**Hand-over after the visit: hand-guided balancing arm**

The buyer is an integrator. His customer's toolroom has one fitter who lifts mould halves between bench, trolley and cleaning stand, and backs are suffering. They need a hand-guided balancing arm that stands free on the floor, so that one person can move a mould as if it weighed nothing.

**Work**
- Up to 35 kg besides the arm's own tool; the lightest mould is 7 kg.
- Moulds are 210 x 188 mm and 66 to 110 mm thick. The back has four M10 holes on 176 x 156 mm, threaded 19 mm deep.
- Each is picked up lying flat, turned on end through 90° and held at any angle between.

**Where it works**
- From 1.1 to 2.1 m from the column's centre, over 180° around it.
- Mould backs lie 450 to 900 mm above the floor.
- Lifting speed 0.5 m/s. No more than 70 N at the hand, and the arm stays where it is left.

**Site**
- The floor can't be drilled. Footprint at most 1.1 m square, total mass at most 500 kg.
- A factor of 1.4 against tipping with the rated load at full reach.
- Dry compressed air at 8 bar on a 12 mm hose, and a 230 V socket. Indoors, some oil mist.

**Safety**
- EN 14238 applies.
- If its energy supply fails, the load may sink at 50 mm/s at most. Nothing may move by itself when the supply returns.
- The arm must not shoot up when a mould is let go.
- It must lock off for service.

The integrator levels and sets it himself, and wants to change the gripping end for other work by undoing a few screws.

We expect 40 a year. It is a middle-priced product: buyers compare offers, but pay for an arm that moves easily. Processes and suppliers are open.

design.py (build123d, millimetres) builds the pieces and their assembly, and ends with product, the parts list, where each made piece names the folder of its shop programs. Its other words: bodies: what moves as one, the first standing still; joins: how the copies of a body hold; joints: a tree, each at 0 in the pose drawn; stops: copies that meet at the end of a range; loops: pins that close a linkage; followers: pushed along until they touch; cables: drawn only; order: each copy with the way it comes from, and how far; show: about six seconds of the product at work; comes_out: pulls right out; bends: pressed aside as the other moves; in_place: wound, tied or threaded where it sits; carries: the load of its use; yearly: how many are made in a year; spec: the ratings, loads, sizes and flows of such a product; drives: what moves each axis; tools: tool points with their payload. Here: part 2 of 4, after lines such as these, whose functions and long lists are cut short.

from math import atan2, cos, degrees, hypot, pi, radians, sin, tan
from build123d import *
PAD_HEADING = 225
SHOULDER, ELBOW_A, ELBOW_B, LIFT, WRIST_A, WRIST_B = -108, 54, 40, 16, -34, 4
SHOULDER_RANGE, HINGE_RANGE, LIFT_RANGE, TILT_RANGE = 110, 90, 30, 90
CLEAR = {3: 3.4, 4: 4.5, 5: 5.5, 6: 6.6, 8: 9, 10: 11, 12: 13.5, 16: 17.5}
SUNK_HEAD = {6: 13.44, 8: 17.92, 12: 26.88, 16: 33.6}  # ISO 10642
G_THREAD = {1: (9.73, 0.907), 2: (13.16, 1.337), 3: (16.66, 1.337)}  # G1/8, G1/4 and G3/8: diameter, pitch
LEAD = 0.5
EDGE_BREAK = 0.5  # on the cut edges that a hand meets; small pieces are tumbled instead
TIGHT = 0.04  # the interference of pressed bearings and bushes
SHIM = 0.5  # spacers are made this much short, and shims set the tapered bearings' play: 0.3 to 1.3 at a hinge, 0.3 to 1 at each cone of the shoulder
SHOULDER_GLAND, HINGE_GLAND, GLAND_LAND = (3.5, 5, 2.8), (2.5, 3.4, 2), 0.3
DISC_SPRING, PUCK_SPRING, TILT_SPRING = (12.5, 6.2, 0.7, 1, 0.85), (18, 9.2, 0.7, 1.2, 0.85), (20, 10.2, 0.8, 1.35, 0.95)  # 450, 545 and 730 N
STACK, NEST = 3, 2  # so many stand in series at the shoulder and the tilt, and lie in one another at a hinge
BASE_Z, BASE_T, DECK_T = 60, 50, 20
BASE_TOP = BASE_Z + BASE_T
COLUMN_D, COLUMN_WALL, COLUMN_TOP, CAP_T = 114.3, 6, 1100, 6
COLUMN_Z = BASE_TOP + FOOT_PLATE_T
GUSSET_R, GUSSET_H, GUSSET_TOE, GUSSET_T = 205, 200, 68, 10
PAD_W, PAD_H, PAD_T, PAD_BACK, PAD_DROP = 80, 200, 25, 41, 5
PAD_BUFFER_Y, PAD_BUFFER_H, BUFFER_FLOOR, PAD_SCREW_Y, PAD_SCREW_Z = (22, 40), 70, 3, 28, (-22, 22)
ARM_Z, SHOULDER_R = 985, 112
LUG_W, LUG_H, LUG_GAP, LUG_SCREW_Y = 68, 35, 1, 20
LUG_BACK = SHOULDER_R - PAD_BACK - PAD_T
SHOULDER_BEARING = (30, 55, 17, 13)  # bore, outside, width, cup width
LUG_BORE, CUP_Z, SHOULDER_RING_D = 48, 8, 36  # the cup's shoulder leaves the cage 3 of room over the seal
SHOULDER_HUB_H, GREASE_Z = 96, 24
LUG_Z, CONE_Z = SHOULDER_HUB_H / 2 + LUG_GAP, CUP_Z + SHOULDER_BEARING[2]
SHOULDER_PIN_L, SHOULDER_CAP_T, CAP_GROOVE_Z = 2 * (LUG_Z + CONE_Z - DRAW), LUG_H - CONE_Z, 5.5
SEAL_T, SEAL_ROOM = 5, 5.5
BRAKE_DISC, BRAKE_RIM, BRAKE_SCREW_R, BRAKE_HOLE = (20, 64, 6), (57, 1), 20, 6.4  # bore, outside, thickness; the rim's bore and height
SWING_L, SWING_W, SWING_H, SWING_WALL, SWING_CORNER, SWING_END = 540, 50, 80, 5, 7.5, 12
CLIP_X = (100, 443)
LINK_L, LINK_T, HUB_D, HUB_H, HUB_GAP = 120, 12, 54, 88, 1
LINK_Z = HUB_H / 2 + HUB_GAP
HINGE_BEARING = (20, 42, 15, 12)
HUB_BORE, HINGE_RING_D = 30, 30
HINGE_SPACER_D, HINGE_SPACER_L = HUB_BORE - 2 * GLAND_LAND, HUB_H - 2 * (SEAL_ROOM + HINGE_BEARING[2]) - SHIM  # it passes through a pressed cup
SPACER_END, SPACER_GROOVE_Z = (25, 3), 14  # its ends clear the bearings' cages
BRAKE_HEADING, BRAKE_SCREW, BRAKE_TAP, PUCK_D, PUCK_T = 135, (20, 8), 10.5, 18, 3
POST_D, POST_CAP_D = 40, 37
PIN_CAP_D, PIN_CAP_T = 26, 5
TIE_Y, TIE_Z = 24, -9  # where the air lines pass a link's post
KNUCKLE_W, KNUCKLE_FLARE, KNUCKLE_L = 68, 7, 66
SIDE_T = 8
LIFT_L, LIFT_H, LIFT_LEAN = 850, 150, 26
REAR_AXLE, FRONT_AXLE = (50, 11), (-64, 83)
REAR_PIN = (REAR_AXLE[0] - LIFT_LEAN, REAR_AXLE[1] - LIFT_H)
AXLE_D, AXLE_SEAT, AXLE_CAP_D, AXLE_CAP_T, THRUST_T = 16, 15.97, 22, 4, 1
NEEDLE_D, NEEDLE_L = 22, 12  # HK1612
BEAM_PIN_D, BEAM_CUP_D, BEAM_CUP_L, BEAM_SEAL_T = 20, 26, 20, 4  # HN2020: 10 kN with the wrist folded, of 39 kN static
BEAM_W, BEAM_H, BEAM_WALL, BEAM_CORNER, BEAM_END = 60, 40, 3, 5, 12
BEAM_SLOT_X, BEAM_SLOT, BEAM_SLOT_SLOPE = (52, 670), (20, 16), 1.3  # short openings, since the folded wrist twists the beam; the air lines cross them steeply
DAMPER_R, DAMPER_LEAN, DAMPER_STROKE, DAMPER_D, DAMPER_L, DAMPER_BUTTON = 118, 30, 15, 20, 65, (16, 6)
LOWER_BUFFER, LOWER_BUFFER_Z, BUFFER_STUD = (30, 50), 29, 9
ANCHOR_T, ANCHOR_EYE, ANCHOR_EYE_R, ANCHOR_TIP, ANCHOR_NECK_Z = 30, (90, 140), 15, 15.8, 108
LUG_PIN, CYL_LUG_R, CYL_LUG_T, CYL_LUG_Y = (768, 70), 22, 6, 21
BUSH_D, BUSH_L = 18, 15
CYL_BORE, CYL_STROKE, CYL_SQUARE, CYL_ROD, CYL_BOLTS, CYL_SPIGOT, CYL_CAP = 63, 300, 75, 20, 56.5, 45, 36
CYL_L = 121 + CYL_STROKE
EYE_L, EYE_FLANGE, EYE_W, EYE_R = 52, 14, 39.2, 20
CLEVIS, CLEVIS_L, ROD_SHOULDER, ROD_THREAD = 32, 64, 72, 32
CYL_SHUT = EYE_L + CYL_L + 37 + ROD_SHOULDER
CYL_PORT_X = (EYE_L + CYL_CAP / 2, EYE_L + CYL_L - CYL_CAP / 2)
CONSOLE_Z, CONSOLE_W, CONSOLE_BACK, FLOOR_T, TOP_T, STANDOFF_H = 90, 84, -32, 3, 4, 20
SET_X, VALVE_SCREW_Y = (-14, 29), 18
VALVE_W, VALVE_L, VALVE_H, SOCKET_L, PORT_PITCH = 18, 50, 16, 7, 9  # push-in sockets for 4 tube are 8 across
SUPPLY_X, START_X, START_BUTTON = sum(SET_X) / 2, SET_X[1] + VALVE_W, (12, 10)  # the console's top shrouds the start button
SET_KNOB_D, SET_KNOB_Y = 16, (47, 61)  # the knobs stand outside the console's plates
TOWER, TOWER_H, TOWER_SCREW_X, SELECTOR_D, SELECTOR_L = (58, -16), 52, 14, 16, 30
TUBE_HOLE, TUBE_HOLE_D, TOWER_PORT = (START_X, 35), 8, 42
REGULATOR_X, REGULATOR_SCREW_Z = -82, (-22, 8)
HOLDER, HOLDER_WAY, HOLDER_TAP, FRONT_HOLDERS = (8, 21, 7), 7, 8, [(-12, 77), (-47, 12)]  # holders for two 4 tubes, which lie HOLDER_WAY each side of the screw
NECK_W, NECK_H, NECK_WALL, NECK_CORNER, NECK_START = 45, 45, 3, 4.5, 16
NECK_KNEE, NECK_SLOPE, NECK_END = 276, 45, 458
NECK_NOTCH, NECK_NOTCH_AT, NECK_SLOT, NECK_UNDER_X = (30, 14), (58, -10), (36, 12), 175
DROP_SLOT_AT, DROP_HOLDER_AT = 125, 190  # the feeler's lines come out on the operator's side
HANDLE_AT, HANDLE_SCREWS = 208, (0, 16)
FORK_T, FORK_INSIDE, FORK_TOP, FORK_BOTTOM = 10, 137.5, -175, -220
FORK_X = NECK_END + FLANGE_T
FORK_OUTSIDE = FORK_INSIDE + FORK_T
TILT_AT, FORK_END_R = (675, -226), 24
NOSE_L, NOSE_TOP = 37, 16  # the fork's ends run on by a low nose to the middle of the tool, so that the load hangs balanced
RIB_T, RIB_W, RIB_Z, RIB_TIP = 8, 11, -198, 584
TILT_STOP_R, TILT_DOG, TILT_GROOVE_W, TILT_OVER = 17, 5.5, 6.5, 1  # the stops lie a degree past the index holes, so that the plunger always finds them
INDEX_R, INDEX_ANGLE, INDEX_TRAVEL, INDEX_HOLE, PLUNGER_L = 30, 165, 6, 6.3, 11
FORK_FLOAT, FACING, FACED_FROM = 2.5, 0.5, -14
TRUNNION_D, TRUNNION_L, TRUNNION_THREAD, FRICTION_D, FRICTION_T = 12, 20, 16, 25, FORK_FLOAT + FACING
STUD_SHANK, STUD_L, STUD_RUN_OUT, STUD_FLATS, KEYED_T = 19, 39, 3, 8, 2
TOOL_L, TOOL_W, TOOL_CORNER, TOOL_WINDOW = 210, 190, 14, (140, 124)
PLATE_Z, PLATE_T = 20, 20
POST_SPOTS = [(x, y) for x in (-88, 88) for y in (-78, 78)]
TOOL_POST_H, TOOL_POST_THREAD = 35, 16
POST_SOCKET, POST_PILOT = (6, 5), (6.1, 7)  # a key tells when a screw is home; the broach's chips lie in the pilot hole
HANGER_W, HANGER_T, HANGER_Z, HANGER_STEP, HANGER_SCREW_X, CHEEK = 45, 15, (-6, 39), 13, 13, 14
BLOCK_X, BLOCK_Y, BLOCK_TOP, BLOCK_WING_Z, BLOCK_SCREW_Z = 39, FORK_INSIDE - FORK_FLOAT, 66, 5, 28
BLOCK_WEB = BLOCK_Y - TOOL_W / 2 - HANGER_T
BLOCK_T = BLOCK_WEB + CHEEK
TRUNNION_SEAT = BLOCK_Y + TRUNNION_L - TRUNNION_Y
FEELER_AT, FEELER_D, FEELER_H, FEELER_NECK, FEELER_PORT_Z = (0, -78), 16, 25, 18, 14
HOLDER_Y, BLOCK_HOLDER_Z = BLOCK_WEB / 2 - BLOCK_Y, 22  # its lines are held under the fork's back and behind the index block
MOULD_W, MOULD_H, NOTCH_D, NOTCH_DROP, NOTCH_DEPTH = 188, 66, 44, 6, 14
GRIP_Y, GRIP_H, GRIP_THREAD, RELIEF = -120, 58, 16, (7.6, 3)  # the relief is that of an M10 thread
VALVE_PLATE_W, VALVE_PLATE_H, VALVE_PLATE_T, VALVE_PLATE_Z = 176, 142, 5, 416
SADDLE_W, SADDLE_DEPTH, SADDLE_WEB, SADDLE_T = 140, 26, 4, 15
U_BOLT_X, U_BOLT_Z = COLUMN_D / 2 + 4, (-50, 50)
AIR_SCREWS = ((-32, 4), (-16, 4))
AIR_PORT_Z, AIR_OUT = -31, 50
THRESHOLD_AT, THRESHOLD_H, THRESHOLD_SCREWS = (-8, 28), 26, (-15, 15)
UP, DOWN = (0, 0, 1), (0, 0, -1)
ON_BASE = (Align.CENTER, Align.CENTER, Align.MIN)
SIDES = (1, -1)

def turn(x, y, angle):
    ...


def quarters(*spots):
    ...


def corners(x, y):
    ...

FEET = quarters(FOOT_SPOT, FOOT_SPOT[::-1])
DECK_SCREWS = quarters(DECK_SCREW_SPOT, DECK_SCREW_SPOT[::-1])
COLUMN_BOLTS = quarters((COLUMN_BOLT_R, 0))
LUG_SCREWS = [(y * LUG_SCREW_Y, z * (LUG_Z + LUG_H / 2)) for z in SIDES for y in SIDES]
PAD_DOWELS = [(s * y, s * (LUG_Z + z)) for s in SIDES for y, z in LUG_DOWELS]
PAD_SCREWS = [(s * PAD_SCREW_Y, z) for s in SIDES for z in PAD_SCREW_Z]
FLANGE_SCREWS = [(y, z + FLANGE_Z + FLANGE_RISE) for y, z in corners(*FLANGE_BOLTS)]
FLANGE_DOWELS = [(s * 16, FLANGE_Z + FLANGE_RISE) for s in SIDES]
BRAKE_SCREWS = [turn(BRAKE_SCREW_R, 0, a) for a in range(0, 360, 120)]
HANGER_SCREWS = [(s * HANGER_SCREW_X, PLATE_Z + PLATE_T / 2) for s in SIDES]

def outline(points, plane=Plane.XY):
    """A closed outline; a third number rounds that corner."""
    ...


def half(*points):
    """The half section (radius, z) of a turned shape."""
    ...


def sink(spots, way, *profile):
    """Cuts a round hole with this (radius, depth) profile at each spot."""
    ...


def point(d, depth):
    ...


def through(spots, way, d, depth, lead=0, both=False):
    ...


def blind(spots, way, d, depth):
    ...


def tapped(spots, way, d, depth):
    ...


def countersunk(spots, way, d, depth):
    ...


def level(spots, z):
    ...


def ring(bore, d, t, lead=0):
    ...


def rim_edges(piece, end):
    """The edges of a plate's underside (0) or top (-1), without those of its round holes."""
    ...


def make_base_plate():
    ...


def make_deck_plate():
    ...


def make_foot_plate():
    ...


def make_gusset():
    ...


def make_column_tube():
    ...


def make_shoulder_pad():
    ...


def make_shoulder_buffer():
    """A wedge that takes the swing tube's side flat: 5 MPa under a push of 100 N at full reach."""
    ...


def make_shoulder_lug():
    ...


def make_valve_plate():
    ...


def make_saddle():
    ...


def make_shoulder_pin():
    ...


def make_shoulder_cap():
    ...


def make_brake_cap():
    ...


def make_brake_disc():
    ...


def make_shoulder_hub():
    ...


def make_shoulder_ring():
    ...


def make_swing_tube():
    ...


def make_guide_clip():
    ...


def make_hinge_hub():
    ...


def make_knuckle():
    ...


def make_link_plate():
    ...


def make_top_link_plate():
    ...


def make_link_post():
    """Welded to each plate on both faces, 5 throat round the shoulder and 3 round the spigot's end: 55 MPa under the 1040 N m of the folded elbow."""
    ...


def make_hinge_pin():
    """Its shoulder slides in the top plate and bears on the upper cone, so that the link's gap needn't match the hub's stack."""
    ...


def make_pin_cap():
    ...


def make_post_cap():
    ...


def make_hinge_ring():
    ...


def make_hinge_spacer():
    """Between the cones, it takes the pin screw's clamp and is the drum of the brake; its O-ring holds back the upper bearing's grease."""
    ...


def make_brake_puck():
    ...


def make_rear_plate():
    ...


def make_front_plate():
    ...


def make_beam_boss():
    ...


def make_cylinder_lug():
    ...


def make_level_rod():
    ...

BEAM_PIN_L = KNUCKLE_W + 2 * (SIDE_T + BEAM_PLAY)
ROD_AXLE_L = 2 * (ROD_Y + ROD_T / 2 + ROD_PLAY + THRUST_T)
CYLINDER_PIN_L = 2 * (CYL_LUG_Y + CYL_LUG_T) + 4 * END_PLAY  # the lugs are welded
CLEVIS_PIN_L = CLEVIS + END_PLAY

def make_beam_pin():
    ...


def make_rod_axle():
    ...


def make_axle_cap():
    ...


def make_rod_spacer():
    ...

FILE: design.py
def make_fork_back():
    flank = [(22, -262, 6), (38, FORK_BOTTOM, 8), (FORK_OUTSIDE, FORK_BOTTOM), (FORK_OUTSIDE, FORK_TOP), (58, FORK_TOP, 10), (20, -106, 6)]
    with BuildPart() as piece:
        extrude(outline(flank + [(-p[0], *p[1:]) for p in flank[::-1]]), FORK_T)
        with BuildSketch():
            with Locations((0, -135)):
                SlotOverall(38, 10, rotation=90)
        extrude(amount=FORK_T, mode=Mode.SUBTRACT)
        countersunk(level(FLANGE_SCREWS, FORK_T), DOWN, 8, FORK_T)
        through(level(FLANGE_DOWELS, FORK_T), DOWN, 6.1, FORK_T)
        tapped([(HOLDER_Y, FORK_BOTTOM, FORK_T / 2)], (0, 1, 0), 4, HOLDER_TAP)
    return piece.part


def fork_arm(indexed):
    """About the tilt axis."""
    root, top, bottom = FORK_X + FORK_T - TILT_AT[0], FORK_TOP - TILT_AT[1], FORK_BOTTOM - TILT_AT[1]
    r = FORK_END_R
    with BuildPart() as piece:
        extrude(outline([(root, top), (root, bottom), (-NOSE_L - 38, bottom), (-NOSE_L - 12, -r, r), (r, -r, 20), (r, NOSE_TOP, 16), (18 - NOSE_L, NOSE_TOP, 6), (-NOSE_L - 6, top)]), FORK_T)
        through([(0, 0, FORK_T)], DOWN, 14, FORK_T)
        through([(0, -TILT_STOP_R, FORK_T)], DOWN, 8, FORK_T)  # M8
        if indexed:
            through([(*turn(INDEX_R, 0, INDEX_ANGLE), FORK_T)], DOWN, 12, FORK_T)  # M12 x 1.5
            with Locations((FACED_FROM + r, 0, 0), (FACED_FROM + r, 0, FORK_T - FACING)):  # the faces of the tilt brake
                Box(2 * r, 3 * r, FACING, align=ON_BASE, mode=Mode.SUBTRACT)
    return piece.part


def make_fork_arm():
    return fork_arm(False)


def make_index_arm():
    return fork_arm(True)


def make_fork_rib():
    x, y = FORK_X, FORK_OUTSIDE
    with BuildPart() as piece:
        extrude(outline([(RIB_TIP, y), (RIB_TIP - 8, y + RIB_W, 10), (x - RIB_W, y + RIB_W, 10), (x - RIB_W, 50, 10), (x, 38), (x, y)]), RIB_T)
    return piece.part


# ---------------------------------------------------------------- tool

def pivot_block(side):
    """Lies along y on that side of the tool; its two cheeks hold the hanger between them."""
    outer, inward, face = side * BLOCK_Y, (0, -side, 0), Plane.XZ.offset(-side * BLOCK_Y)
    r, w, wing = FORK_END_R, BLOCK_X, BLOCK_WING_Z
    lobe = [(-w, wing, 5), (-r, wing, 7), (-r, -r, 20), (r, -r, 20)] if side > 0 else [(-w, -38, 30), (r, -38, 24)]  # behind the fork's end
    with BuildPart() as piece:
        extrude(outline([(w, wing, 5), (w, 44, 14), (20, BLOCK_TOP, 10), (-20, BLOCK_TOP, 10), (-w, 44, 14), *lobe, (r, wing, 7)], face), BLOCK_T, dir=inward)
        with BuildSketch(face.offset(side * BLOCK_WEB)):
            Rectangle(HANGER_W + 0.2, 3 * BLOCK_TOP)
            with Locations((0, wing)):
                Rectangle(TOOL_L, BLOCK_TOP, align=(Align.CENTER, Align.MAX))
        extrude(amount=CHEEK, dir=inward, mode=Mode.SUBTRACT)
        sink([(0, outer, BLOCK_SCREW_Z)], inward, (PIN_CAP_D / 2 + 0.1, 0), (PIN_CAP_D / 2 + 0.1, PIN_CAP_T), (CLEAR[8] / 2, PIN_CAP_T), (CLEAR[8] / 2, BLOCK_WEB))
        sink([(0, outer, 0)], inward, (TRUNNION_D / 2, 0), (TRUNNION_D / 2, TRUNNION_SEAT), (5, TRUNNION_SEAT), (5, BLOCK_WEB))  # ISO 7379 shoulder screw or brake stud, M10
        short = degrees((TILT_GROOVE_W - TILT_DOG) / 2 / TILT_STOP_R) - TILT_OVER
        with BuildSketch(face):  # the stop screw runs in this groove
            with BuildLine(mode=Mode.PRIVATE):
                path = CenterArc((0, 0), TILT_STOP_R, 270 + short, TILT_RANGE - 2 * short)
            SlotArc(path, TILT_GROOVE_W)
        extrude(amount=6, dir=inward, mode=Mode.SUBTRACT)
        if side < 0:
            index = [turn(INDEX_R, 0, a) for a in (INDEX_ANGLE, INDEX_ANGLE + TILT_RANGE)]
            blind([(x, outer, z) for x, z in index], inward, INDEX_HOLE, 7)
            tapped([(0, GRIP_Y, BLOCK_TOP)], DOWN, 10, GRIP_THREAD + 3)
            tapped([(-w, HOLDER_Y, BLOCK_HOLDER_Z)], (1, 0, 0), 4, HOLDER_TAP)
    return piece.part


def make_pivot_block():
    return pivot_block(1)


def make_index_block():
    return pivot_block(-1)


def make_hanger():
    low, high = HANGER_Z
    with BuildPart() as piece:
        with Locations((0, HANGER_T / 2, low)):
            Box(HANGER_W, HANGER_T, high - low, align=ON_BASE)
        through([(0, HANGER_T, BLOCK_SCREW_Z - k * HANGER_STEP) for k in range(3)], (0, -1, 0), 8, HANGER_T)  # M8
        countersunk([(x, HANGER_T, z) for x, z in HANGER_SCREWS], (0, -1, 0), 6, HANGER_T)
    return piece.part


def make_brake_stud():
    """The index side's trunnion, M10 at each end; its flats turn the keyed washer, so that nothing works on the nut."""
    r, neck, relief = TRUNNION_D / 2 - 0.02, RELIEF[0] / 2, RELIEF[1]
    with BuildPart() as piece:
        revolve(half((0, STUD_L), (4, STUD_L), (5, STUD_L - 1), (5, STUD_SHANK), (r - LEAD, STUD_SHANK), (r, STUD_SHANK - LEAD), (r, 0),
                     (neck, 0), (neck, -relief), (5, -relief), (5, 1 - TRUNNION_THREAD), (4, -TRUNNION_THREAD), (0, -TRUNNION_THREAD)), Axis.Z)
        with Locations(*[(0, s * (STUD_FLATS + TRUNNION_D) / 2, STUD_SHANK) for s in SIDES]):
            Box(TRUNNION_D, TRUNNION_D, STUD_L, align=ON_BASE, mode=Mode.SUBTRACT)
    return piece.part


def make_keyed_washer():
    with BuildSketch() as hole:
        Circle(5.1)
        Rectangle(TRUNNION_D, STUD_FLATS + 0.2, mode=Mode.INTERSECT)
    with BuildPart() as piece:
        Cylinder(FRICTION_D / 2, KEYED_T, align=ON_BASE)
        extrude(hole.sketch, KEYED_T, mode=Mode.SUBTRACT)
    return piece.part


def make_tool_plate():
    with BuildPart() as piece:
        with BuildSketch(Plane.XY.offset(PLATE_Z)):
            RectangleRounded(TOOL_L, TOOL_W, TOOL_CORNER)
            RectangleRounded(*TOOL_WINDOW, 12, mode=Mode.SUBTRACT)
        extrude(amount=PLATE_T)
        chamfer(rim_edges(piece, 0) + rim_edges(piece, -1), EDGE_BREAK)
        through(level(POST_SPOTS, PLATE_Z + PLATE_T), DOWN, CLEAR[10], PLATE_T, LEAD)
        through([(*FEELER_AT, PLATE_Z + PLATE_T)], DOWN, 12, PLATE_T)  # M12 x 1.5
        for s in SIDES:
            tapped([(x, s * TOOL_W / 2, z) for x, z in HANGER_SCREWS], (0, -s, 0), 6, 18)
    return piece.part


def make_tool_post():
    h, tip = TOOL_POST_H, -PLATE_T - TOOL_POST_THREAD
    with BuildPart() as piece:  # a thumb screw, M10: four hold the work by the tapped holes in its back
        revolve(half((0, h), (12, h), (13, h - 1), (13, h - 4), (9, h - 8), (9, 0), (5, 0), (5, tip + 1), (4, tip), (0, tip)), Axis.Z)
        socket(POST_SOCKET[0], h, POST_SOCKET[1])
        sink([(0, 0, h)], DOWN, (POST_PILOT[0] / 2, 0), *point(*POST_PILOT))
    return piece.part


def make_tilt_grip():
    h, neck, relief = GRIP_H, RELIEF[0] / 2, RELIEF[1]
    with BuildPart() as piece:  # its stud is M10
        revolve(half((0, h), (11, h), (12, h - 1), (12, h - 6), (7, h - 6), (7, 30), (15, 30), (18, 4), (18, 0),
                     (neck, 0), (neck, -relief), (5, -relief), (5, 1 - GRIP_THREAD), (4, -GRIP_THREAD), (0, -GRIP_THREAD)), Axis.Z)
    return piece.part


# ---------------------------------------------------------------- bought parts

def socket(across, z, depth):
    with BuildSketch() as sketch:
        RegularPolygon(across / 2, 6, major_radius=False)
    extrude(Pos(0, 0, z) * sketch.sketch, -depth, mode=Mode.SUBTRACT)


KEY = {3: 2.5, 4: 3, 5: 4, 6: 5, 8: 6, 10: 8, 12: 10, 16: 14}
SMALL_KEY = {3: 2, 4: 2.5, 5: 3, 6: 4, 8: 5, 12: 8, 16: 10}


def shank(d, length):
    return (0, -length), (0.4 * d, -length), (d / 2, 0.1 * d - length)


def cap_screw(d, length):
    r = {3: 2.75, 4: 3.5, 5: 4.25, 6: 5, 8: 6.5, 12: 9}[d]
    with BuildPart() as piece:
        revolve(half(*shank(d, length), (d / 2, 0), (r, 0), (r, 0.9 * d), (r - 0.1 * d, d), (0, d)), Axis.Z)
        socket(KEY[d], d, 0.55 * d)
    return piece.part


def button_screw(d, length):
    r, h = {3: 2.85, 4: 3.8, 5: 4.75, 6: 5.25, 8: 7}[d], 0.55 * d
    with BuildPart() as piece:
        revolve(half(*shank(d, length), (d / 2, 0), (r, 0), (r, 0.15 * h), (0.75 * r, 0.7 * h), (0.45 * r, h), (0, h)), Axis.Z)
        socket(SMALL_KEY[d], h, 0.6 * h)
    return piece.part


def sunk_screw(d, length):
    r = SUNK_HEAD[d] / 2
    with BuildPart() as piece:
        revolve(half(*shank(d, length), (d / 2, d / 2 - r), (r, 0), (0, 0)), Axis.Z)
        socket(SMALL_KEY[d], 0, 0.4 * d)
    return piece.part


DOG_SCREW_L, DOG_L = 16, 4.3


def dog_screw():
    with BuildPart() as piece:
        revolve(half((0, -DOG_SCREW_L), (TILT_DOG / 2, -DOG_SCREW_L), (TILT_DOG / 2, DOG_L - DOG_SCREW_L), (4, DOG_L + 1 - DOG_SCREW_L), (4, 0), (0, 0)), Axis.Z)
        socket(4, 0, 5)
    return piece.part


def grease_nipple():
    with BuildPart() as piece:
        revolve(half(*shank(6, 5.5), (3, 0), (3, 3), (2.4, 3), (2.4, 5), (3.25, 6.5), (3.25, 8), (2, 9.5), (0, 9.5)), Axis.Z)
        add(nut(5, 7, 3))
    return piece.part


def tapping_screw(d, length):
    with BuildPart() as piece:
        revolve(half((0, -length), (0.35, -length), (d / 2, 0.8 * d - length), (d / 2, 0), (3.3, 0), (3.3, 1.7), (2.2, 2.9), (0, 2.9)), Axis.Z)
    return piece.part


def shoulder_screw():
    with BuildPart() as piece:
        revolve(half(*shank(10, TRUNNION_L + TRUNNION_THREAD), (5, -TRUNNION_L), (5.98, -TRUNNION_L), (5.98, 0), (9, 0), (9, 8), (8, 9), (0, 9)), Axis.Z)
        socket(6, 9, 5)
    return piece.part


def nut(d, across, h):
    with BuildPart() as piece:
        with BuildSketch():
            RegularPolygon(across / 2, 6, major_radius=False)
            Circle(d / 2, mode=Mode.SUBTRACT)
        extrude(amount=h)
    return piece.part


def dowel(d, length):
    with BuildPart() as piece:
        Cylinder(d / 2, length, align=ON_BASE)
        chamfer(piece.edges().filter_by(GeomType.CIRCLE), 0.1 * d)
    return piece.part


def standoff():
    with BuildPart() as piece:
        add(nut(4, 7, STANDOFF_H))
        with Locations((0, 0, -10)):
            Cylinder(2, STANDOFF_H, align=ON_BASE)
    return piece.part


def bearing_cone(bore, d, width, cup):
    """Inner ring with rollers and cage; its back face lies at z = 0."""
    big, small = d / 2 - 2, d / 2 - 5.2
    with BuildPart() as piece:
        revolve(half((bore / 2, 0), (bore / 2 + 5, 0), (big - 0.05, width - cup), (small - 0.05, width - 0.5), (bore / 2 + 3, width - 0.5), (bore / 2 + 3, width), (bore / 2, width)), Axis.Z)
    return piece.part


def bearing_cup(bore, d, width, cup):
    big, small = d / 2 - 2, d / 2 - 5.2
    with BuildPart() as piece:
        revolve(half((d / 2, width - cup), (d / 2, width), (small, width), (small, width - 0.5), (big, width - cup)), Axis.Z)
    return piece.part


def lip_seal(bore, d):
    """Drawn free: rim and lip stand into their seats."""
    lip, rim = bore / 2 - 0.3, d / 2 + 0.1
    with BuildPart() as piece:
        revolve(half((bore / 2 + 1, 0), (rim, 0), (rim, SEAL_T), (rim - 1.5, SEAL_T), (rim - 1.5, 1.5), (bore / 2 + 2, 1.5), (bore / 2 + 1.5, 4), (lip, 3.5), (lip, 3)), Axis.Z)
    return piece.part


def needle_seal():
    """Drawn free: rim and lip stand into their seats."""
    r, rim = BEAM_PIN_D / 2, BEAM_CUP_D / 2 + 0.15
    with BuildPart() as piece:
        revolve(half((r - 0.2, 0.3), (r + 0.8, 1.6), (r + 0.8, BEAM_SEAL_T), (rim, BEAM_SEAL_T), (rim, 0), (rim - 0.8, 0), (rim - 0.8, 3.2), (r + 1.5, 3.2), (r + 1.5, 1.3), (r + 0.4, 0)), Axis.Z)
    return piece.part


def o_ring(bore, cord):
    with BuildPart() as piece:
        Torus((bore + cord) / 2, cord / 2)
    return piece.part


PRESS = 0.07  # a disc spring is drawn so much higher than it is fitted


def disc_spring(d, bore, t, free, fitted):
    h = fitted + PRESS
    with BuildPart() as piece:
        revolve(half((d / 2, 0), (d / 2, t), (bore / 2, h), (bore / 2, h - t)), Axis.Z)
    return piece.part


def brake_screw():
    d, length = BRAKE_SCREW
    with BuildPart() as piece:
        revolve(half((0, 0), (d / 2 - 1, 0), (d / 2, 1), (d / 2, length - 1), (d / 2 - 1, length), (0, length)), Axis.Z)
        socket(8, length, 5)
    return piece.part


def lock_nut():
    with BuildPart() as piece:
        add(nut(10, 16, 8.4))
        with Locations((0, 0, 8.4)):
            add(ring(10, 15, 3))
    return piece.part


def tube_holder():
    length, _, h = HOLDER
    with BuildPart() as piece:
        Box(*HOLDER, align=ON_BASE)
        fillet(piece.edges().filter_by(Axis.X).group_by(Axis.Z)[-1], 3)
        through([(-length / 2, s * HOLDER_WAY, h / 2) for s in SIDES], (1, 0, 0), 4.4, length)
        through([(0, 0, h)], DOWN, CLEAR[4], h)
    return piece.part


def grommet(length, width, corner, wall):
    """Lines an opening in a tube's wall, whose outer face lies at z = 0."""
    with BuildPart() as piece:
        for z, depth, more in ((1, 1, 1.2), (0, wall, 0), (-wall, 1, 0.5)):
            with BuildSketch(Plane.XY.offset(z)):
                RectangleRounded(length + 2 * more, width + 2 * more, corner + more)
                RectangleRounded(length - 2, width - 2, corner - 1, mode=Mode.SUBTRACT)
            extrude(amount=-depth)
    return piece.part


def round_grommet(d, wall):
    r = d / 2
    with BuildPart() as piece:
        revolve(half((r - 1, 1), (r + 1.5, 1), (r + 1.5, 0), (r, 0), (r, -wall), (r + 0.5, -wall), (r + 0.5, -wall - 1), (r - 1, -wall - 1)), Axis.Z)
    return piece.part


def cable_tie():
    """A strap round a link's post, with an eye on either side in which a line slides."""
    with BuildPart() as piece:
        with Locations((0, 0, -2.4)):
            add(ring(POST_D, POST_D + 2.2, 4.8))
        with Locations(*[Plane((-1.25, s * TIE_Y, 0), z_dir=(1, 0, 0)) for s in SIDES]):
            add(ring(4.6, 7, 2.5))
    return piece.part


def buffer(d, h):
    with BuildPart() as piece:
        revolve(half(*shank(8, BUFFER_STUD), (4, 0), (d / 2, 0), (d / 2, h), (0, h)), Axis.Z)
    return piece.part


DAMPER_ROD = 6


def damper_body():
    """Its front face lies at z = 0."""
    r = DAMPER_D / 2
    with BuildPart() as piece:
        revolve(half((0, -DAMPER_L), (r - 1, -DAMPER_L), (r, 1 - DAMPER_L), (r, -1), (r - 1, 0), (0, 0)), Axis.Z)
        through([(0, 0, 0)], DOWN, DAMPER_ROD + 0.05, 2 * DAMPER_STROKE + 1)
    return piece.part


def damper_plunger():
    (d, t), dome = DAMPER_BUTTON, 20
    with BuildPart() as piece:
        with Locations((0, 0, DAMPER_STROKE + t - dome)):
            Sphere(dome)
        with Locations((0, 0, DAMPER_STROKE)):
            Cylinder(d / 2, 2 * t, align=ON_BASE, mode=Mode.INTERSECT)
        Cylinder(DAMPER_ROD / 2, 2 * DAMPER_STROKE)
    return piece.part


FOOT_STEM = 88


def foot_pad():
    with BuildPart() as piece:
        revolve(half((0, 0), (25, 0), (25, 6), (12, 15), (6, 15), (6, 6), (0, 6)), Axis.Z)
    return piece.part


def foot_stem():
    with BuildPart() as piece:
        revolve(half((0, 6), (6, 6), (6, 24), (8, 24), (8, FOOT_STEM - 1.5), (6.5, FOOT_STEM), (0, FOOT_STEM)), Axis.Z)
        with BuildSketch(Plane.XY.offset(17)):
            RegularPolygon(7, 6, major_radius=False)
        extrude(amount=7)
    return piece.part


def column_cap():
    r = COLUMN_D / 2 - COLUMN_WALL
    with BuildPart() as piece:
        revolve(half((0, CAP_T), (COLUMN_D / 2, CAP_T, 3), (COLUMN_D / 2, 0), (r - 1, 0), (r - 1, -4), (r + 0.3, -4), (r - 1, -7), (r + 0.3, -7), (r - 1, -12), (r - 3, -12), (r - 3, CAP_T - 3), (0, CAP_T - 3)), Axis.Z)
    return piece.part


U_BOLT_LEG = COLUMN_D / 2 + SADDLE_WEB + VALVE_PLATE_T + 30


def u_bolt():
    with BuildPart() as piece:
        with BuildLine() as path:
            Line((U_BOLT_X, -U_BOLT_LEG), (U_BOLT_X, 0))
            CenterArc((0, 0), U_BOLT_X, 0, 180)
            Line((-U_BOLT_X, 0), (-U_BOLT_X, -U_BOLT_LEG))
        with BuildSketch(Plane((U_BOLT_X, -U_BOLT_LEG, 0), z_dir=(0, 1, 0))):
            Circle(4)
        sweep(path=path.line)
    return piece.part


def push_in(spots, way, tube=4):
    """Adds a push-in socket for a tube at each spot."""
    with Locations(*[Plane(spot, z_dir=way) for spot in spots]):
        Cylinder(tube / 2 + 2, SOCKET_L, align=ON_BASE)
        Cylinder(tube / 2, SOCKET_L, align=ON_BASE, mode=Mode.SUBTRACT)


# The air unit lies on the valve plate's face: x along it, y up, z outward
FILTER_X, SOFT_START_X, AIR_MODULE, SHUT_OFF_L = 28, -18, 42, 62
AIR_END, AIR_TAP_Z = FILTER_X + AIR_MODULE / 2, -14
AIR_FLANGE_T = 4
AIR_INLET = (SOFT_START_X - AIR_MODULE / 2 - AIR_FLANGE_T, AIR_PORT_Z + 10, AIR_OUT)


def air_module(x, height):
    """A square body, whose front cover is held by three sunk screws."""
    top, front = -4, AIR_OUT + AIR_MODULE / 2
    with BuildPart() as piece:
        with BuildSketch(Plane.XZ.offset(-top)):
            with Locations((x, AIR_OUT)):
                RectangleRounded(AIR_MODULE, AIR_MODULE, 5)
        extrude(amount=height)
        sink([(x, top - 6, front), *[(x + s * 11, top - height + 7, front) for s in SIDES]], DOWN, (1.3, 2.5), (1.3, 0.5), (2.6, 0.5), (2.6, 3), (3.2, 3), (3.2, -1))
    return piece.part


def filter_regulator():
    with BuildPart() as piece:
        add(air_module(FILTER_X, 68))
        push_in([(AIR_END, AIR_PORT_Z, AIR_OUT)], (1, 0, 0), 8)
        push_in([(AIR_END, AIR_TAP_Z, AIR_OUT)], (1, 0, 0))
    return piece.part


def air_bracket():
    """The spacer that clamps the two modules together and the flange on their inlet, with their foot."""
    with BuildPart() as piece:
        with Locations(((FILTER_X + SOFT_START_X) / 2, AIR_PORT_Z, 0)):
            Box(FILTER_X - SOFT_START_X - AIR_MODULE, 52, AIR_OUT + AIR_MODULE / 2 - 1, align=ON_BASE)
        with Locations((AIR_INLET[0] + AIR_FLANGE_T / 2, -35, 0)):
            Box(AIR_FLANGE_T, 62, AIR_OUT + AIR_MODULE / 2 - 1, align=ON_BASE)
        with Locations((-16, -17, 0)):
            Box(54, 58, 3, align=ON_BASE)
        through(level(AIR_SCREWS, 3), DOWN, CLEAR[5], 3)
    return piece.part

def air_knob():
    with BuildPart() as piece:
        revolve(half((0, 0), (17, 0), (17, 14), (14, 17), (15, 20), (14, 40, 3), (0, 40)), Axis.Z)
    return piece.part


def air_bowl():
    with BuildPart() as piece:
        revolve(half((0, 0), (15, 0), (14, 44, 9), (5, 44), (5, 56), (0, 56)), Axis.Z)
    return piece.part


def air_gauge():
    with BuildPart() as piece:
        with BuildSketch():
            RectangleRounded(30, 30, 3)
        extrude(amount=7)
        through([(0, 0, 7)], DOWN, 24, 2)
    return piece.part


def shut_off_valve():
    """Its sleeve slides along it to shut off the supply and vent the arm."""
    end = SHUT_OFF_L
    with BuildPart() as piece:
        revolve(half((0, 0), (8, 0), (8, 14), (10, 14), (12, 16), (12, 22), (11, 23), (11, end - 17), (12, end - 16), (12, end - 10), (10, end - 8), (8, end - 8), (8, end), (0, end)), Axis.Z)
        with BuildSketch(Plane.XY, Plane.XY.offset(end - 7)):
            RegularPolygon(9.5, 6, major_radius=False)
        extrude(amount=7)
    return piece.part


THRESHOLD_L, THRESHOLD_PORTS = 50, (-6, 6)


def threshold_valve():
    with BuildPart() as piece:
        Box(THRESHOLD_L, THRESHOLD_H, THRESHOLD_H, align=ON_BASE)
        with Locations((-THRESHOLD_L / 2, 0, THRESHOLD_H / 2)):
            Cylinder(8, 14, rotation=(0, -90, 0), align=ON_BASE)  # sets the pressure
        push_in([(THRESHOLD_L / 2, y, THRESHOLD_H / 2) for y in THRESHOLD_PORTS], (1, 0, 0))
        through([(x, 0, THRESHOLD_H) for x in THRESHOLD_SCREWS], DOWN, CLEAR[4], THRESHOLD_H)
    return piece.part


COUPLER_L = 37


def hose_coupler():
    with BuildPart() as piece:
        revolve(half((0, 0), (6, 0), (6, 4), (11, 4), (11, 24), (9, 28), (7, 28), (7, COUPLER_L), (0, COUPLER_L)), Axis.Z)
    return piece.part


def cylinder_body():
    end = EYE_L + CYL_L
    with BuildPart() as piece:
        with BuildSketch(Plane.YZ.offset(EYE_L), Plane.YZ.offset(end - CYL_CAP)):
            RectangleRounded(CYL_SQUARE, CYL_SQUARE, 8)
        extrude(amount=CYL_CAP)
        with BuildSketch(Plane.YZ.offset(EYE_L + CYL_CAP)):
            RectangleRounded(CYL_SQUARE - 1, CYL_SQUARE - 1, 8)
            with PolarLocations(CYL_SQUARE / 2, 4):
                Rectangle(4, 42, mode=Mode.SUBTRACT)
            with Locations(*[(y, z) for y, z in corners(CYL_SQUARE - 4, 48)]):  # sensor slots
                Rectangle(6, 3, mode=Mode.SUBTRACT)
            Circle(CYL_BORE / 2, mode=Mode.SUBTRACT)
        extrude(amount=CYL_L - 2 * CYL_CAP)
        for x, length in ((EYE_L - 4, 4), (end, 28)):
            with BuildSketch(Plane.YZ.offset(x)):
                Circle(CYL_SPIGOT / 2)
            extrude(amount=length)
        through([(end + 28, 0, 0)], (-1, 0, 0), CYL_ROD + 0.08, 28 + CYL_CAP)
        for x, way in ((EYE_L, 1), (end, -1)):
            through([(x, y, z) for y, z in corners(CYL_BOLTS, CYL_BOLTS)], (way, 0, 0), 8, 20)
        for x, way in zip(CYL_PORT_X, SIDES):  # G3/8 ports, and their passages to the bore
            sink([(x, 0, -CYL_SQUARE / 2)], UP, (8.33, 0), (8.33, 12), (3, 12), (3, 20))
            through([(x, 0, -20)], (way, 0, 0), 6, CYL_CAP / 2)
    return piece.part


def piston_rod():
    """Its origin is the clevis pin."""
    back = EYE_L + CYL_CAP - CYL_SHUT
    front = back + CYL_L - 2 * CYL_CAP - CYL_STROKE
    r, tip = CYL_BORE / 2 - 0.05, ROD_THREAD - ROD_SHOULDER
    with BuildPart() as piece:
        revolve(outline([(back, 0), (back, r), (front, r), (front, CYL_ROD / 2), (-ROD_SHOULDER, CYL_ROD / 2), (-ROD_SHOULDER, 8), (tip, 8), (tip, 0)]), Axis.X)
    return piece.part


def clevis():
    with BuildPart() as piece:
        extrude(outline([(-48, -CLEVIS / 2), (19, -CLEVIS / 2, 12), (19, CLEVIS / 2, 12), (-48, CLEVIS / 2)], Plane.XZ), CLEVIS / 2, both=True)
        with BuildSketch(Plane.YZ.offset(-CLEVIS_L)):
            Circle(13)
        extrude(amount=CLEVIS_L - 48)
        with Locations((-CLEVIS, 0, 0)):
            Box(2 * CLEVIS, 16.2, CLEVIS, align=(Align.MIN, Align.CENTER, Align.CENTER), mode=Mode.SUBTRACT)
        through([(-CLEVIS_L, 0, 0)], (1, 0, 0), 16, CLEVIS)
        through([(0, CLEVIS / 2, 0)], (0, -1, 0), AXLE_D, CLEVIS)
    return piece.part


def fitting(size, stud, *body):
    """Revolves a part with a male G thread, whose shoulder lies at z = 0."""
    r = G_THREAD[size][0] / 2
    revolve(half((0, -stud), (r, -stud), (r, 0), *body, (0, body[-1][1])), Axis.Z)


def g_port(spot, way, size, depth):
    through([spot], way, G_THREAD[size][0], depth)


FUSE_AT, FUSE_L, BLOCKING_PILOT = (-24, 0, 15), 40, (-11, 0, 31)
BLOCKING_L, BLOCKING_GAUGE = 36, (0, -15, 17)  # the gauge reads the cylinder's side, and faces the operator


def blocking_valve():
    with BuildPart() as piece:
        fitting(3, 9, (11, 0), (11, BLOCKING_L))
        with Locations((0, 0, FUSE_AT[2])):
            Cylinder(9, -FUSE_AT[0], rotation=(0, -90, 0), align=ON_BASE)
        with Locations((0, 0, BLOCKING_GAUGE[2])):
            Cylinder(7, -BLOCKING_GAUGE[1], rotation=(90, 0, 0), align=ON_BASE)
        push_in([(BLOCKING_PILOT[0] + 1, 0, BLOCKING_PILOT[2])], (-1, 0, 0))
        through([(0, 0, -9)], UP, 7, 28)
        through([FUSE_AT], (1, 0, 0), 6, -FUSE_AT[0])
        g_port(FUSE_AT, (1, 0, 0), 2, 10)
        g_port(BLOCKING_GAUGE, (0, 1, 0), 1, 9)
        through([(0, 0, BLOCKING_L)], DOWN, 5, 6)  # exhaust, M5
    return piece.part


def bleed():
    with BuildPart() as piece:
        revolve(half(*shank(5, 4), (2.5, 0), (2.5, 3), (3.5, 3), (3, 8), (0, 8)), Axis.Z)
        add(nut(5, 8, 3))
    return piece.part


def inline_valve(d, length):
    """G1/4 at one end, a push-in socket for 8 tube at the other."""
    with BuildPart() as piece:
        fitting(2, 8, (d / 2, 0), (d / 2, length - SOCKET_L))
        push_in([(0, 0, length - SOCKET_L)], UP, 8)
        through([(0, 0, -8)], UP, 6, length + 8)
    return piece.part


def silencer():
    with BuildPart() as piece:
        fitting(3, 8, (10, 0), (10, 4), (8, 4), (8, 9), (2.5, 9), (2.5, 15))
        through([(0, 0, -8)], UP, 10, 15)
        through([(x, y, 7) for x, y in quarters((4, 0))], UP, 2, 2)
    return piece.part


# The precision regulator lies on the far front plate: x forward, y up, z outward
REGULATOR_SIZE, REGULATOR_MIDDLE, CHECK_L = (42, 50, 44), (-4, -7), 22
REGULATOR_INLET, REGULATOR_OUTLET, REGULATOR_GAUGE, REGULATOR_PILOT = (-25, -20, 24), (-25, 4, 24), (-10, 18, 32), (-4, -40, 24)
TANK_L, THROTTLE_PORT = 45, (6, 0, 7)


def precision_regulator():
    with BuildPart() as piece:
        with Locations(REGULATOR_MIDDLE):
            Box(*REGULATOR_SIZE, align=ON_BASE)
        with Locations(REGULATOR_PILOT):
            Cylinder(17, 8, rotation=(-90, 0, 0), align=ON_BASE)
        push_in([REGULATOR_OUTLET], (-1, 0, 0), 8)
        for spot, way, size in ((REGULATOR_INLET, (1, 0, 0), 2), (REGULATOR_GAUGE, (0, -1, 0), 1), (REGULATOR_PILOT, (0, 1, 0), 1)):
            g_port(spot, way, size, 10)
        through([(0, z, REGULATOR_SIZE[2]) for z in REGULATOR_SCREW_Z], DOWN, CLEAR[4], REGULATOR_SIZE[2])
    return piece.part


def small_gauge():
    with BuildPart() as piece:
        fitting(1, 7, (6, 0), (6, 5), (13.5, 5), (13.5, 18))
        through([(0, 0, 18)], DOWN, 23, 1.5)
    return piece.part


def pilot_tank():
    with BuildPart() as piece:
        fitting(1, 7, (15, 0, 3), (15, TANK_L, 3))
        g_port((0, 0, TANK_L), DOWN, 1, 8)
    return piece.part


def pilot_throttle():
    with BuildPart() as piece:
        fitting(1, 6, (7, 0), (7, 14), (2, 14), (2, 19), (5, 19), (5, 24))
        push_in([THROTTLE_PORT], (1, 0, 0))
    return piece.part


# The console's valves share one supply gallery; a port is the x of a socket on the operator's side
SUPPLY_W = SET_X[1] - SET_X[0] - VALVE_W
SUPPLY_IN, SUPPLY_OUT = 1 - PORT_PITCH, 1


def console_valve(ports=(0,), width=VALVE_W, knob=False, button=False):
    with BuildPart() as piece:
        Box(width, VALVE_L, VALVE_H, align=ON_BASE)
        push_in([(x, -VALVE_L / 2, VALVE_H / 2) for x in ports], (0, -1, 0))
        if knob:
            for d, start, end in ((9, VALVE_L / 2, SET_KNOB_Y[0]), (SET_KNOB_D, *SET_KNOB_Y)):
                with Locations((0, start, VALVE_H / 2)):
                    Cylinder(d / 2, end - start, rotation=(-90, 0, 0), align=ON_BASE)
        if button:
            with Locations((width / 2, 0, VALVE_H / 2)):
                Cylinder(START_BUTTON[0] / 2, START_BUTTON[1], rotation=(0, 90, 0), align=ON_BASE)
        through([(0, s * VALVE_SCREW_Y, 0) for s in SIDES], UP, 3, 7)
    return piece.part


SELECTOR_PORTS, SELECTOR_REACH = {"empty": (-1, 0, 0), "loaded": (1, 0, 0), "out": (0, -1, 0), "pilot": (0, 1, 0)}, 9


def selector_valve():
    r, z = SELECTOR_D / 2, TOWER_PORT - TOWER_H
    with BuildPart() as piece:
        revolve(half((0, -SELECTOR_L), (r, -SELECTOR_L), (r, 0.5), (10, 0.5), (10, 4), (2.5, 4), (2.5, 9), (6, 10), (6, 14, 2), (0, 14)), Axis.Z)
        for way in SELECTOR_PORTS.values():
            with Locations(Plane((0, 0, z), z_dir=way)):
                Cylinder(4, SELECTOR_REACH, align=ON_BASE)
            push_in([Vector(0, 0, z) + Vector(way) * SELECTOR_REACH], way)
        through([(0, 0, -SELECTOR_L)], UP, 4, 12)
    return piece.part


def feeler_valve():
    """The work holds its stem in, flush with the tool plate's underside."""
    r = FEELER_D / 2
    with BuildPart() as piece:
        revolve(half((0, -PLATE_T), (2.5, -PLATE_T), (2.5, -FEELER_NECK), (6, -FEELER_NECK), (6, 4), (r, 4), (r, FEELER_H, 2), (0, FEELER_H)), Axis.Z)
        add(nut(12, 17, 4))
        for s in SIDES:
            with Locations((0, 0, FEELER_PORT_Z + s * PORT_PITCH / 2)):
                Cylinder(4, r, rotation=(0, -90, 0), align=ON_BASE)
            push_in([(-r, 0, FEELER_PORT_Z + s * PORT_PITCH / 2)], (-1, 0, 0))
    return piece.part


def plunger_body():
    with BuildPart() as piece:
        add(nut(6.05, 14, 5))
        revolve(half((3.025, -PLUNGER_L), (6, -PLUNGER_L), (6, 12), (3.025, 12)), Axis.Z)
    return piece.part


def plunger_pin():
    tip = -PLUNGER_L - INDEX_TRAVEL
    with BuildPart() as piece:
        revolve(half((0, tip), (2.5, tip), (3, tip + 0.5), (3, 12), (7, 12), (7, 17), (12.5, 20), (12.5, 25, 2), (0, 25)), Axis.Z)
    return piece.part


def mould_half():
    """The work, with its two guide pins. Its cavity is left out"""
    face = PLATE_Z - MOULD_H
    with BuildPart() as piece:
        with BuildSketch(Plane.XY.offset(face)):
            RectangleRounded(TOOL_L, MOULD_W, TOOL_CORNER)
        extrude(amount=MOULD_H)
        for spot, way in (((0, MOULD_W / 2), (0, -1, 0)), ((0, -MOULD_W / 2), (0, 1, 0)), ((TOOL_L / 2, 0), (-1, 0, 0))):
            through([(*spot, face - NOTCH_DROP)], way, NOTCH_D, NOTCH_DEPTH)
            through([(*spot, face)], way, 12, 2 * NOTCH_DEPTH)
        for x, y in POST_SPOTS[1:3]:
            revolve(Pos(x, y, face) * half((0, 0), (7.5, 0), (7.5, -7), (6, -7), (6, -10), (7.5, -10), (7.5, -16), (5.5, -18), (0, -18)), Axis((x, y, 0), UP))
        tapped(level(POST_SPOTS, PLATE_Z), DOWN, 10, TOOL_POST_THREAD + 3)
    return piece.part


# ---------------------------------------------------------------- where the links stand

def toward(spot, way):
    """A place whose z points that way."""
    return Location(Plane(spot, z_dir=way))


def upright(y):
    """A flat piece, drawn in (x, z), whose underside lies at y and whose thickness runs toward -y."""
    return Pos(0, y, 0) * Rot(90, 0, 0)


def across(spot, y, way=1):
    return toward((spot[0], y, spot[1]), (0, way, 0))


def facing(x):
    """A flat piece, drawn in (y, z), whose thickness runs forward from x."""
    return Location(Plane.YZ.offset(x))


def flat(spot):
    return Pos(spot[0], 0, spot[1])


def cylinder_span(lift):
    x, z = turn(*LUG_PIN, lift)
    return ANCHOR_EYE[0] - REAR_PIN[0] - x, ANCHOR_EYE[1] - REAR_PIN[1] - z


def in_series(place, spring):
    """Disc springs stacked from a face: the first stands on its rim, and every other one is upside down."""
    h = spring[-1] + PRESS
    return [place * Pos(0, 0, (k + k % 2) * h) * Rot(180 * (k % 2), 0, 0) for k in range(STACK)]


FLIP, ABOUT = Rot(180, 0, 0), Rot(0, 0, 180)
BOTH = (Pos(), FLIP)
WORLD = Pos()
COLUMN = Rot(0, 0, PAD_HEADING)
PIVOT = COLUMN * Pos(SHOULDER_R, 0, ARM_Z)
SWING = PIVOT * Rot(0, 0, SHOULDER)
ELBOW = SWING * Pos(SWING_L) * Rot(0, 0, ELBOW_A)
REAR = ELBOW * Pos(LINK_L) * Rot(0, 0, ELBOW_B)
BEAM = REAR * flat(REAR_PIN) * Rot(0, -LIFT, 0)
RODS = REAR * flat(REAR_AXLE) * Rot(0, -LIFT, 0)
FRONT = RODS * Pos(LIFT_L) * Rot(0, LIFT, 0) * flat(FRONT_AXLE).inverse()
WRIST = FRONT * Rot(0, 0, WRIST_A)
NECK = WRIST * Pos(LINK_L) * Rot(0, 0, WRIST_B)
DROP = NECK * Pos(NECK_KNEE) * Rot(0, NECK_SLOPE, 0)
TILT = NECK * flat(TILT_AT)
CYL_SPAN = hypot(*cylinder_span(LIFT))
CYLINDER = BEAM * flat(LUG_PIN) * Rot(0, LIFT, 0) * ABOUT * Rot(0, -degrees(atan2(cylinder_span(LIFT)[1], -cylinder_span(LIFT)[0])), 0)
PISTON = CYLINDER * Pos(CYL_SPAN)
VALVES = Pos(0, 0, VALVE_PLATE_Z) * upright(-COLUMN_D / 2 - SADDLE_WEB)
AIR = VALVES * Pos(0, 0, VALVE_PLATE_T)
HANDLE = DROP * Location(Plane((HANDLE_AT, NECK_W / 2, 0), x_dir=(-1, 0, 0), z_dir=(0, 1, 0)))
REGULATOR = FRONT * Pos(REGULATOR_X) * upright(-KNUCKLE_W / 2 - SIDE_T)
PLUNGER = TILT * across(turn(INDEX_R, 0, INDEX_ANGLE), -FORK_OUTSIDE, -1)
THRESHOLD = AIR * Pos(*THRESHOLD_AT)
SHUT_OFF = AIR * toward(AIR_INLET, (-1, 0, 0))
DAMPER = BEAM * Rot(0, -DAMPER_LEAN, 0) * Pos(DAMPER_R)
FEELER = TILT * Pos(*FEELER_AT, PLATE_Z + PLATE_T)
STUD = TILT * upright(TRUNNION_SEAT - BLOCK_Y)
KEYED = TILT * upright(FACING - FORK_OUTSIDE - FRICTION_T)
HANGERS = [TILT * side * Pos(0, TOOL_W / 2) for side in (WORLD, ABOUT)]
HOLDERS = [*[FRONT * flat(spot) * upright(-KNUCKLE_W / 2 - SIDE_T) * Rot(0, 0, a) for spot, a in zip(FRONT_HOLDERS, (180, -90))],
           DROP * Pos(DROP_HOLDER_AT) * upright(-NECK_W / 2), NECK * Pos(FORK_X + FORK_T / 2, HOLDER_Y, FORK_BOTTOM) * FLIP, TILT * Pos(-BLOCK_X, HOLDER_Y, BLOCK_HOLDER_Z) * Rot(0, -90, 0)]
BLOCKING = CYLINDER * Pos(CYL_PORT_X[1], 0, -CYL_SQUARE / 2) * FLIP
FUSE, CHECK = BLOCKING * toward(FUSE_AT, (-1, 0, 0)), REGULATOR * toward(REGULATOR_INLET, (-1, 0, 0))
TANK = REGULATOR * Pos(*REGULATOR_PILOT) * Rot(90, 0, 0)
CONSOLE = FRONT * Pos(0, 0, CONSOLE_Z + FLOOR_T)

LUGS = [PIVOT * side * Pos(0, 0, LUG_Z) for side in BOTH]
CONES = [place * Pos(0, 0, CONE_Z) for place in LUGS]
HUBS = [SWING * Pos(SWING_L) * ABOUT, REAR, FRONT * ABOUT, NECK]
SEATS = [hub * side * Pos(0, 0, -HUB_H / 2) for hub in HUBS for side in BOTH]  # the lower end of each hub, then the upper
PUCKS = [hub * Rot(0, 0, s * BRAKE_HEADING) * facing(HINGE_SPACER_D / 2 + PUCK_T) for hub, s in zip(HUBS, (1, 1, 1, -1))]  # the back of each, z outward
DISC = CONES[1] * Pos(0, 0, SHOULDER_CAP_T)
DISC_SEATS = [DISC * Pos(x, y, BRAKE_RIM[1] + BRAKE_DISC[2]) for x, y in BRAKE_SCREWS]
LINKS = [ELBOW, WRIST]
HINGES = [link * Pos(x) for link in LINKS for x in (0, LINK_L)]
POST_ENDS = [link * Pos(LINK_L / 2) * side * Pos(0, 0, LINK_Z + LINK_T) for link in LINKS for side in BOTH]
BOSSES = [BEAM * Pos(x) for x in (0, LIFT_L)]
AXLES = [RODS * Pos(x) for x in (0, LIFT_L)]
SIDE_Y = KNUCKLE_W / 2 + SIDE_T
PINS = [(BOSSES[0], BEAM_PIN_L), (BOSSES[1], BEAM_PIN_L), (PISTON, CLEVIS_PIN_L), (AXLES[0], ROD_AXLE_L), (AXLES[1], ROD_AXLE_L), (CYLINDER, CYLINDER_PIN_L)]
AXLE_ENDS = [place * across((0, 0), s * length / 2, s) for place, length in PINS for s in SIDES]
U_BOLT_ENDS = [AIR * Pos(s * U_BOLT_X, z) for z in U_BOLT_Z for s in SIDES]

if __name__ == "__main__":
    gusset, lug, knuckle, link_plate, top_link_plate, link_post = make_gusset(), make_shoulder_lug(), make_knuckle(), make_link_plate(), make_top_link_plate(), make_link_post()
    hinge_pin, hinge_ring, pin_cap, post_cap, axle_cap = make_hinge_pin(), make_hinge_ring(), make_pin_cap(), make_post_cap(), make_axle_cap()
    shoulder_ring, puck, pad_buffer, clip, rear_plate, front_plate = make_shoulder_ring(), make_brake_puck(), make_shoulder_buffer(), make_guide_clip(), make_rear_plate(), make_front_plate()
    boss, cylinder_lug, level_rod, rod_spacer, saddle, hinge_spacer = make_beam_boss(), make_cylinder_lug(), make_level_rod(), make_rod_spacer(), make_saddle(), make_hinge_spacer()
    beam_pin, rod_axle, rib, tool_post, tie = make_beam_pin(), make_rod_axle(), make_fork_rib(), make_tool_post(), cable_tie()
    pad, stem, foot_nut, deck_screw, column_bolt, lug_screw = foot_pad(), foot_stem(), nut(16, 24, 8), sunk_screw(12, 40), sunk_screw(16, 45), cap_screw(12, 40)
    big_cup, big_cone, big_seal = bearing_cup(*SHOULDER_BEARING), bearing_cone(*SHOULDER_BEARING), lip_seal(SHOULDER_RING_D, LUG_BORE)
    cup, cone, seal = bearing_cup(*HINGE_BEARING), bearing_cone(*HINGE_BEARING), lip_seal(HINGE_RING_D, HINGE_BEARING[1])
    big_o_ring, small_o_ring, nipple, lug_dowel, shoulder_cap_screw = o_ring(SHOULDER_BEARING[1] - 6, SHOULDER_GLAND[0]), o_ring(HUB_BORE - 5, HINGE_GLAND[0]), grease_nipple(), dowel(8, 24), sunk_screw(12, 30)
    needle, thrust = ring(AXLE_D + 0.04, NEEDLE_D + 0.03, NEEDLE_L), ring(AXLE_D + 0.2, 30, THRUST_T)
    beam_needle, beam_seal, beam_washer = ring(BEAM_PIN_D + 0.04, BEAM_CUP_D + 0.03, BEAM_CUP_L), needle_seal(), ring(BEAM_PIN_D + 0.2, 35, THRUST_T)
    clip_screw, threshold_screw, holder, gauge = cap_screw(5, 10), cap_screw(4, 30), tube_holder(), small_gauge()
    hinge_screw, side_dowel, side_screw, axle_screw, eye_screw = sunk_screw(8, 20), dowel(8, 20), button_screw(8, 25), sunk_screw(6, 16), cap_screw(8, 30)
    hoop, hoop_washer, hoop_nut = u_bolt(), ring(8.4, 16, 1.6), nut(8, 13, 6.8)
    spacer, small_screw, valve_screw, tower_screw, regulator_screw = standoff(), button_screw(4, 12), button_screw(3, 8), tapping_screw(3.5, 13), cap_screw(4, 50)
    set_regulator, flange_dowel, tilt_screw = console_valve(knob=True), dowel(6, 16), dog_screw()
    hanger, hanger_screw, block_screw, friction_washer = make_hanger(), sunk_screw(6, 30), sunk_screw(8, 35), ring(TRUNNION_D + 0.2, FRICTION_D, FRICTION_T)
    big_shim, shim = ring(SHOULDER_BEARING[0] + 0.1, SHOULDER_RING_D, SHIM), ring(HINGE_BEARING[0] + 0.1, SPACER_END[0], SHIM)
    spring, puck_spring, tilt_spring, disc_screw, puck_screw = disc_spring(*DISC_SPRING), disc_spring(*PUCK_SPRING), disc_spring(*TILT_SPRING), cap_screw(6, 16), brake_screw()
    plain_bush, tilt_bush = ring(AXLE_D + 0.04, BUSH_D + TIGHT, BUSH_L), ring(12.04, 14 + TIGHT, FORK_T - 2)
    beam_grommet, neck_grommet = grommet(*BEAM_SLOT, BEAM_SLOT[1] / 2 - 0.1, BEAM_WALL), grommet(*NECK_SLOT, NECK_SLOT[1] / 2 - 0.1, NECK_WALL)
    assembly = Compound(children=[
        Pos(0, 0, BASE_Z) * make_base_plate(),  # Base plate-1
        Pos(0, 0, BASE_TOP) * make_deck_plate(),  # Deck plate-1
        *[Pos(x, y, BASE_TOP + DECK_T) * deck_screw for x, y in DECK_SCREWS],  # Deck screw
        *[Pos(x, y) * pad for x, y in FEET],  # Foot pad
        *[Pos(x, y) * stem for x, y in FEET],  # Foot stem
        *[Pos(x, y, BASE_Z) * FLIP * foot_nut for x, y in FEET],  # Foot nut
        Pos(0, 0, BASE_TOP) * make_foot_plate(),  # Foot plate-1
        *[Pos(x, y, COLUMN_Z) * column_bolt for x, y in COLUMN_BOLTS],  # Column bolt
        COLUMN * Pos(0, 0, COLUMN_Z) * make_column_tube(),  # Column tube-1
        *[COLUMN * Rot(0, 0, a) * Pos(0, 0, COLUMN_Z) * upright(GUSSET_T / 2) * gusset for a in range(0, 360, 90)],  # Gusset
        COLUMN * Pos(0, 0, ARM_Z) * facing(PAD_BACK) * make_shoulder_pad(),  # Shoulder pad-1
        Pos(0, 0, COLUMN_TOP - CAP_T) * column_cap(),  # Column cap-1
        *[PIVOT * facing(-LUG_BACK) * side * pad_buffer for side in (WORLD, ABOUT)],  # Shoulder buffer
        *[PIVOT * facing(BUFFER_FLOOR - LUG_BACK) * Pos(*spot) * small_screw for spot in PAD_SCREWS],  # Buffer screw
        *[PIVOT * facing(-LUG_BACK - 13) * Pos(*spot) * lug_dowel for spot in PAD_DOWELS],  # Lug dowel
        *[place * lug for place in LUGS],  # Shoulder lug
        *[COLUMN * toward((PAD_BACK, y, ARM_Z + z), (-1, 0, 0)) * lug_screw for y, z in LUG_SCREWS],  # Lug screw
        *[place * FLIP * big_cup for place in CONES],  # Shoulder cup
        *[place * FLIP * big_cone for place in CONES],  # Shoulder cone
        *[place * big_seal for place in LUGS],  # Shoulder seal
        *[place * Pos(0, 0, -LUG_GAP) * shoulder_ring for place in LUGS],  # Shoulder ring
        *[place * Pos(0, 0, CUP_Z - SHIM) * big_shim for place in LUGS],  # Shoulder shim
        CONES[0] * make_shoulder_cap(),  # Shoulder cap-1
        CONES[1] * make_brake_cap(),  # Brake cap-1
        *[place * Pos(0, 0, CAP_GROOVE_Z) * big_o_ring for place in CONES],  # Shoulder O-ring
        *[place * Pos(0, 0, SHOULDER_CAP_T) * shoulder_cap_screw for place in CONES],  # Shoulder screw
        *[place * across((0, GREASE_Z), -LUG_W / 2, -1) * nipple for place in LUGS],  # Shoulder nipple
        DISC * make_brake_disc(),  # Brake disc-1
        *[place * spring for seat in DISC_SEATS for place in in_series(seat, DISC_SPRING)],  # Disc spring
        *[seat * Pos(0, 0, STACK * DISC_SPRING[-1]) * disc_screw for seat in DISC_SEATS],  # Disc screw
        *[Pos(0, 0, VALVE_PLATE_Z + z - SADDLE_T / 2) * saddle for z in U_BOLT_Z],  # Saddle
        VALVES * make_valve_plate(),  # Valve plate-1
        *[Pos(0, 0, VALVE_PLATE_Z + z) * hoop for z in U_BOLT_Z],  # U-bolt
        *[place * hoop_washer for place in U_BOLT_ENDS],  # U-bolt washer
        *[place * Pos(0, 0, 1.6) * hoop_nut for place in U_BOLT_ENDS],  # U-bolt nut
        AIR * air_bracket(),  # Air unit bracket-1
        AIR * air_module(SOFT_START_X, 62),  # Soft-start valve-1
        AIR * filter_regulator(),  # Filter regulator-1
        AIR * toward((FILTER_X, -4, AIR_OUT), (0, 1, 0)) * air_knob(),  # Regulator knob-1
        AIR * toward((FILTER_X, -72, AIR_OUT), (0, -1, 0)) * air_bowl(),  # Filter bowl-1
        AIR * Pos(FILTER_X, AIR_PORT_Z, AIR_OUT + AIR_MODULE / 2) * air_gauge(),  # Gauge-1
        SHUT_OFF * shut_off_valve(),  # Shut-off valve-1
        SHUT_OFF * Pos(0, 0, SHUT_OFF_L) * hose_coupler(),  # Hose coupler-1
        *[AIR * Pos(x, y, 3) * clip_screw for x, y in AIR_SCREWS],  # Air unit screw
        THRESHOLD * threshold_valve(),  # Threshold valve-1
        *[THRESHOLD * Pos(x, 0, THRESHOLD_H) * threshold_screw for x in THRESHOLD_SCREWS],  # Threshold screw
        SWING * make_shoulder_hub(),  # Shoulder hub-1
        SWING * make_shoulder_pin(),  # Shoulder pin-1
        SWING * make_swing_tube(),  # Swing tube-1
        HUBS[0] * make_hinge_hub(),  # Elbow hub-1
        *[SWING * Pos(x, 0, -SWING_H / 2) * clip for x in CLIP_X],  # Guide clip
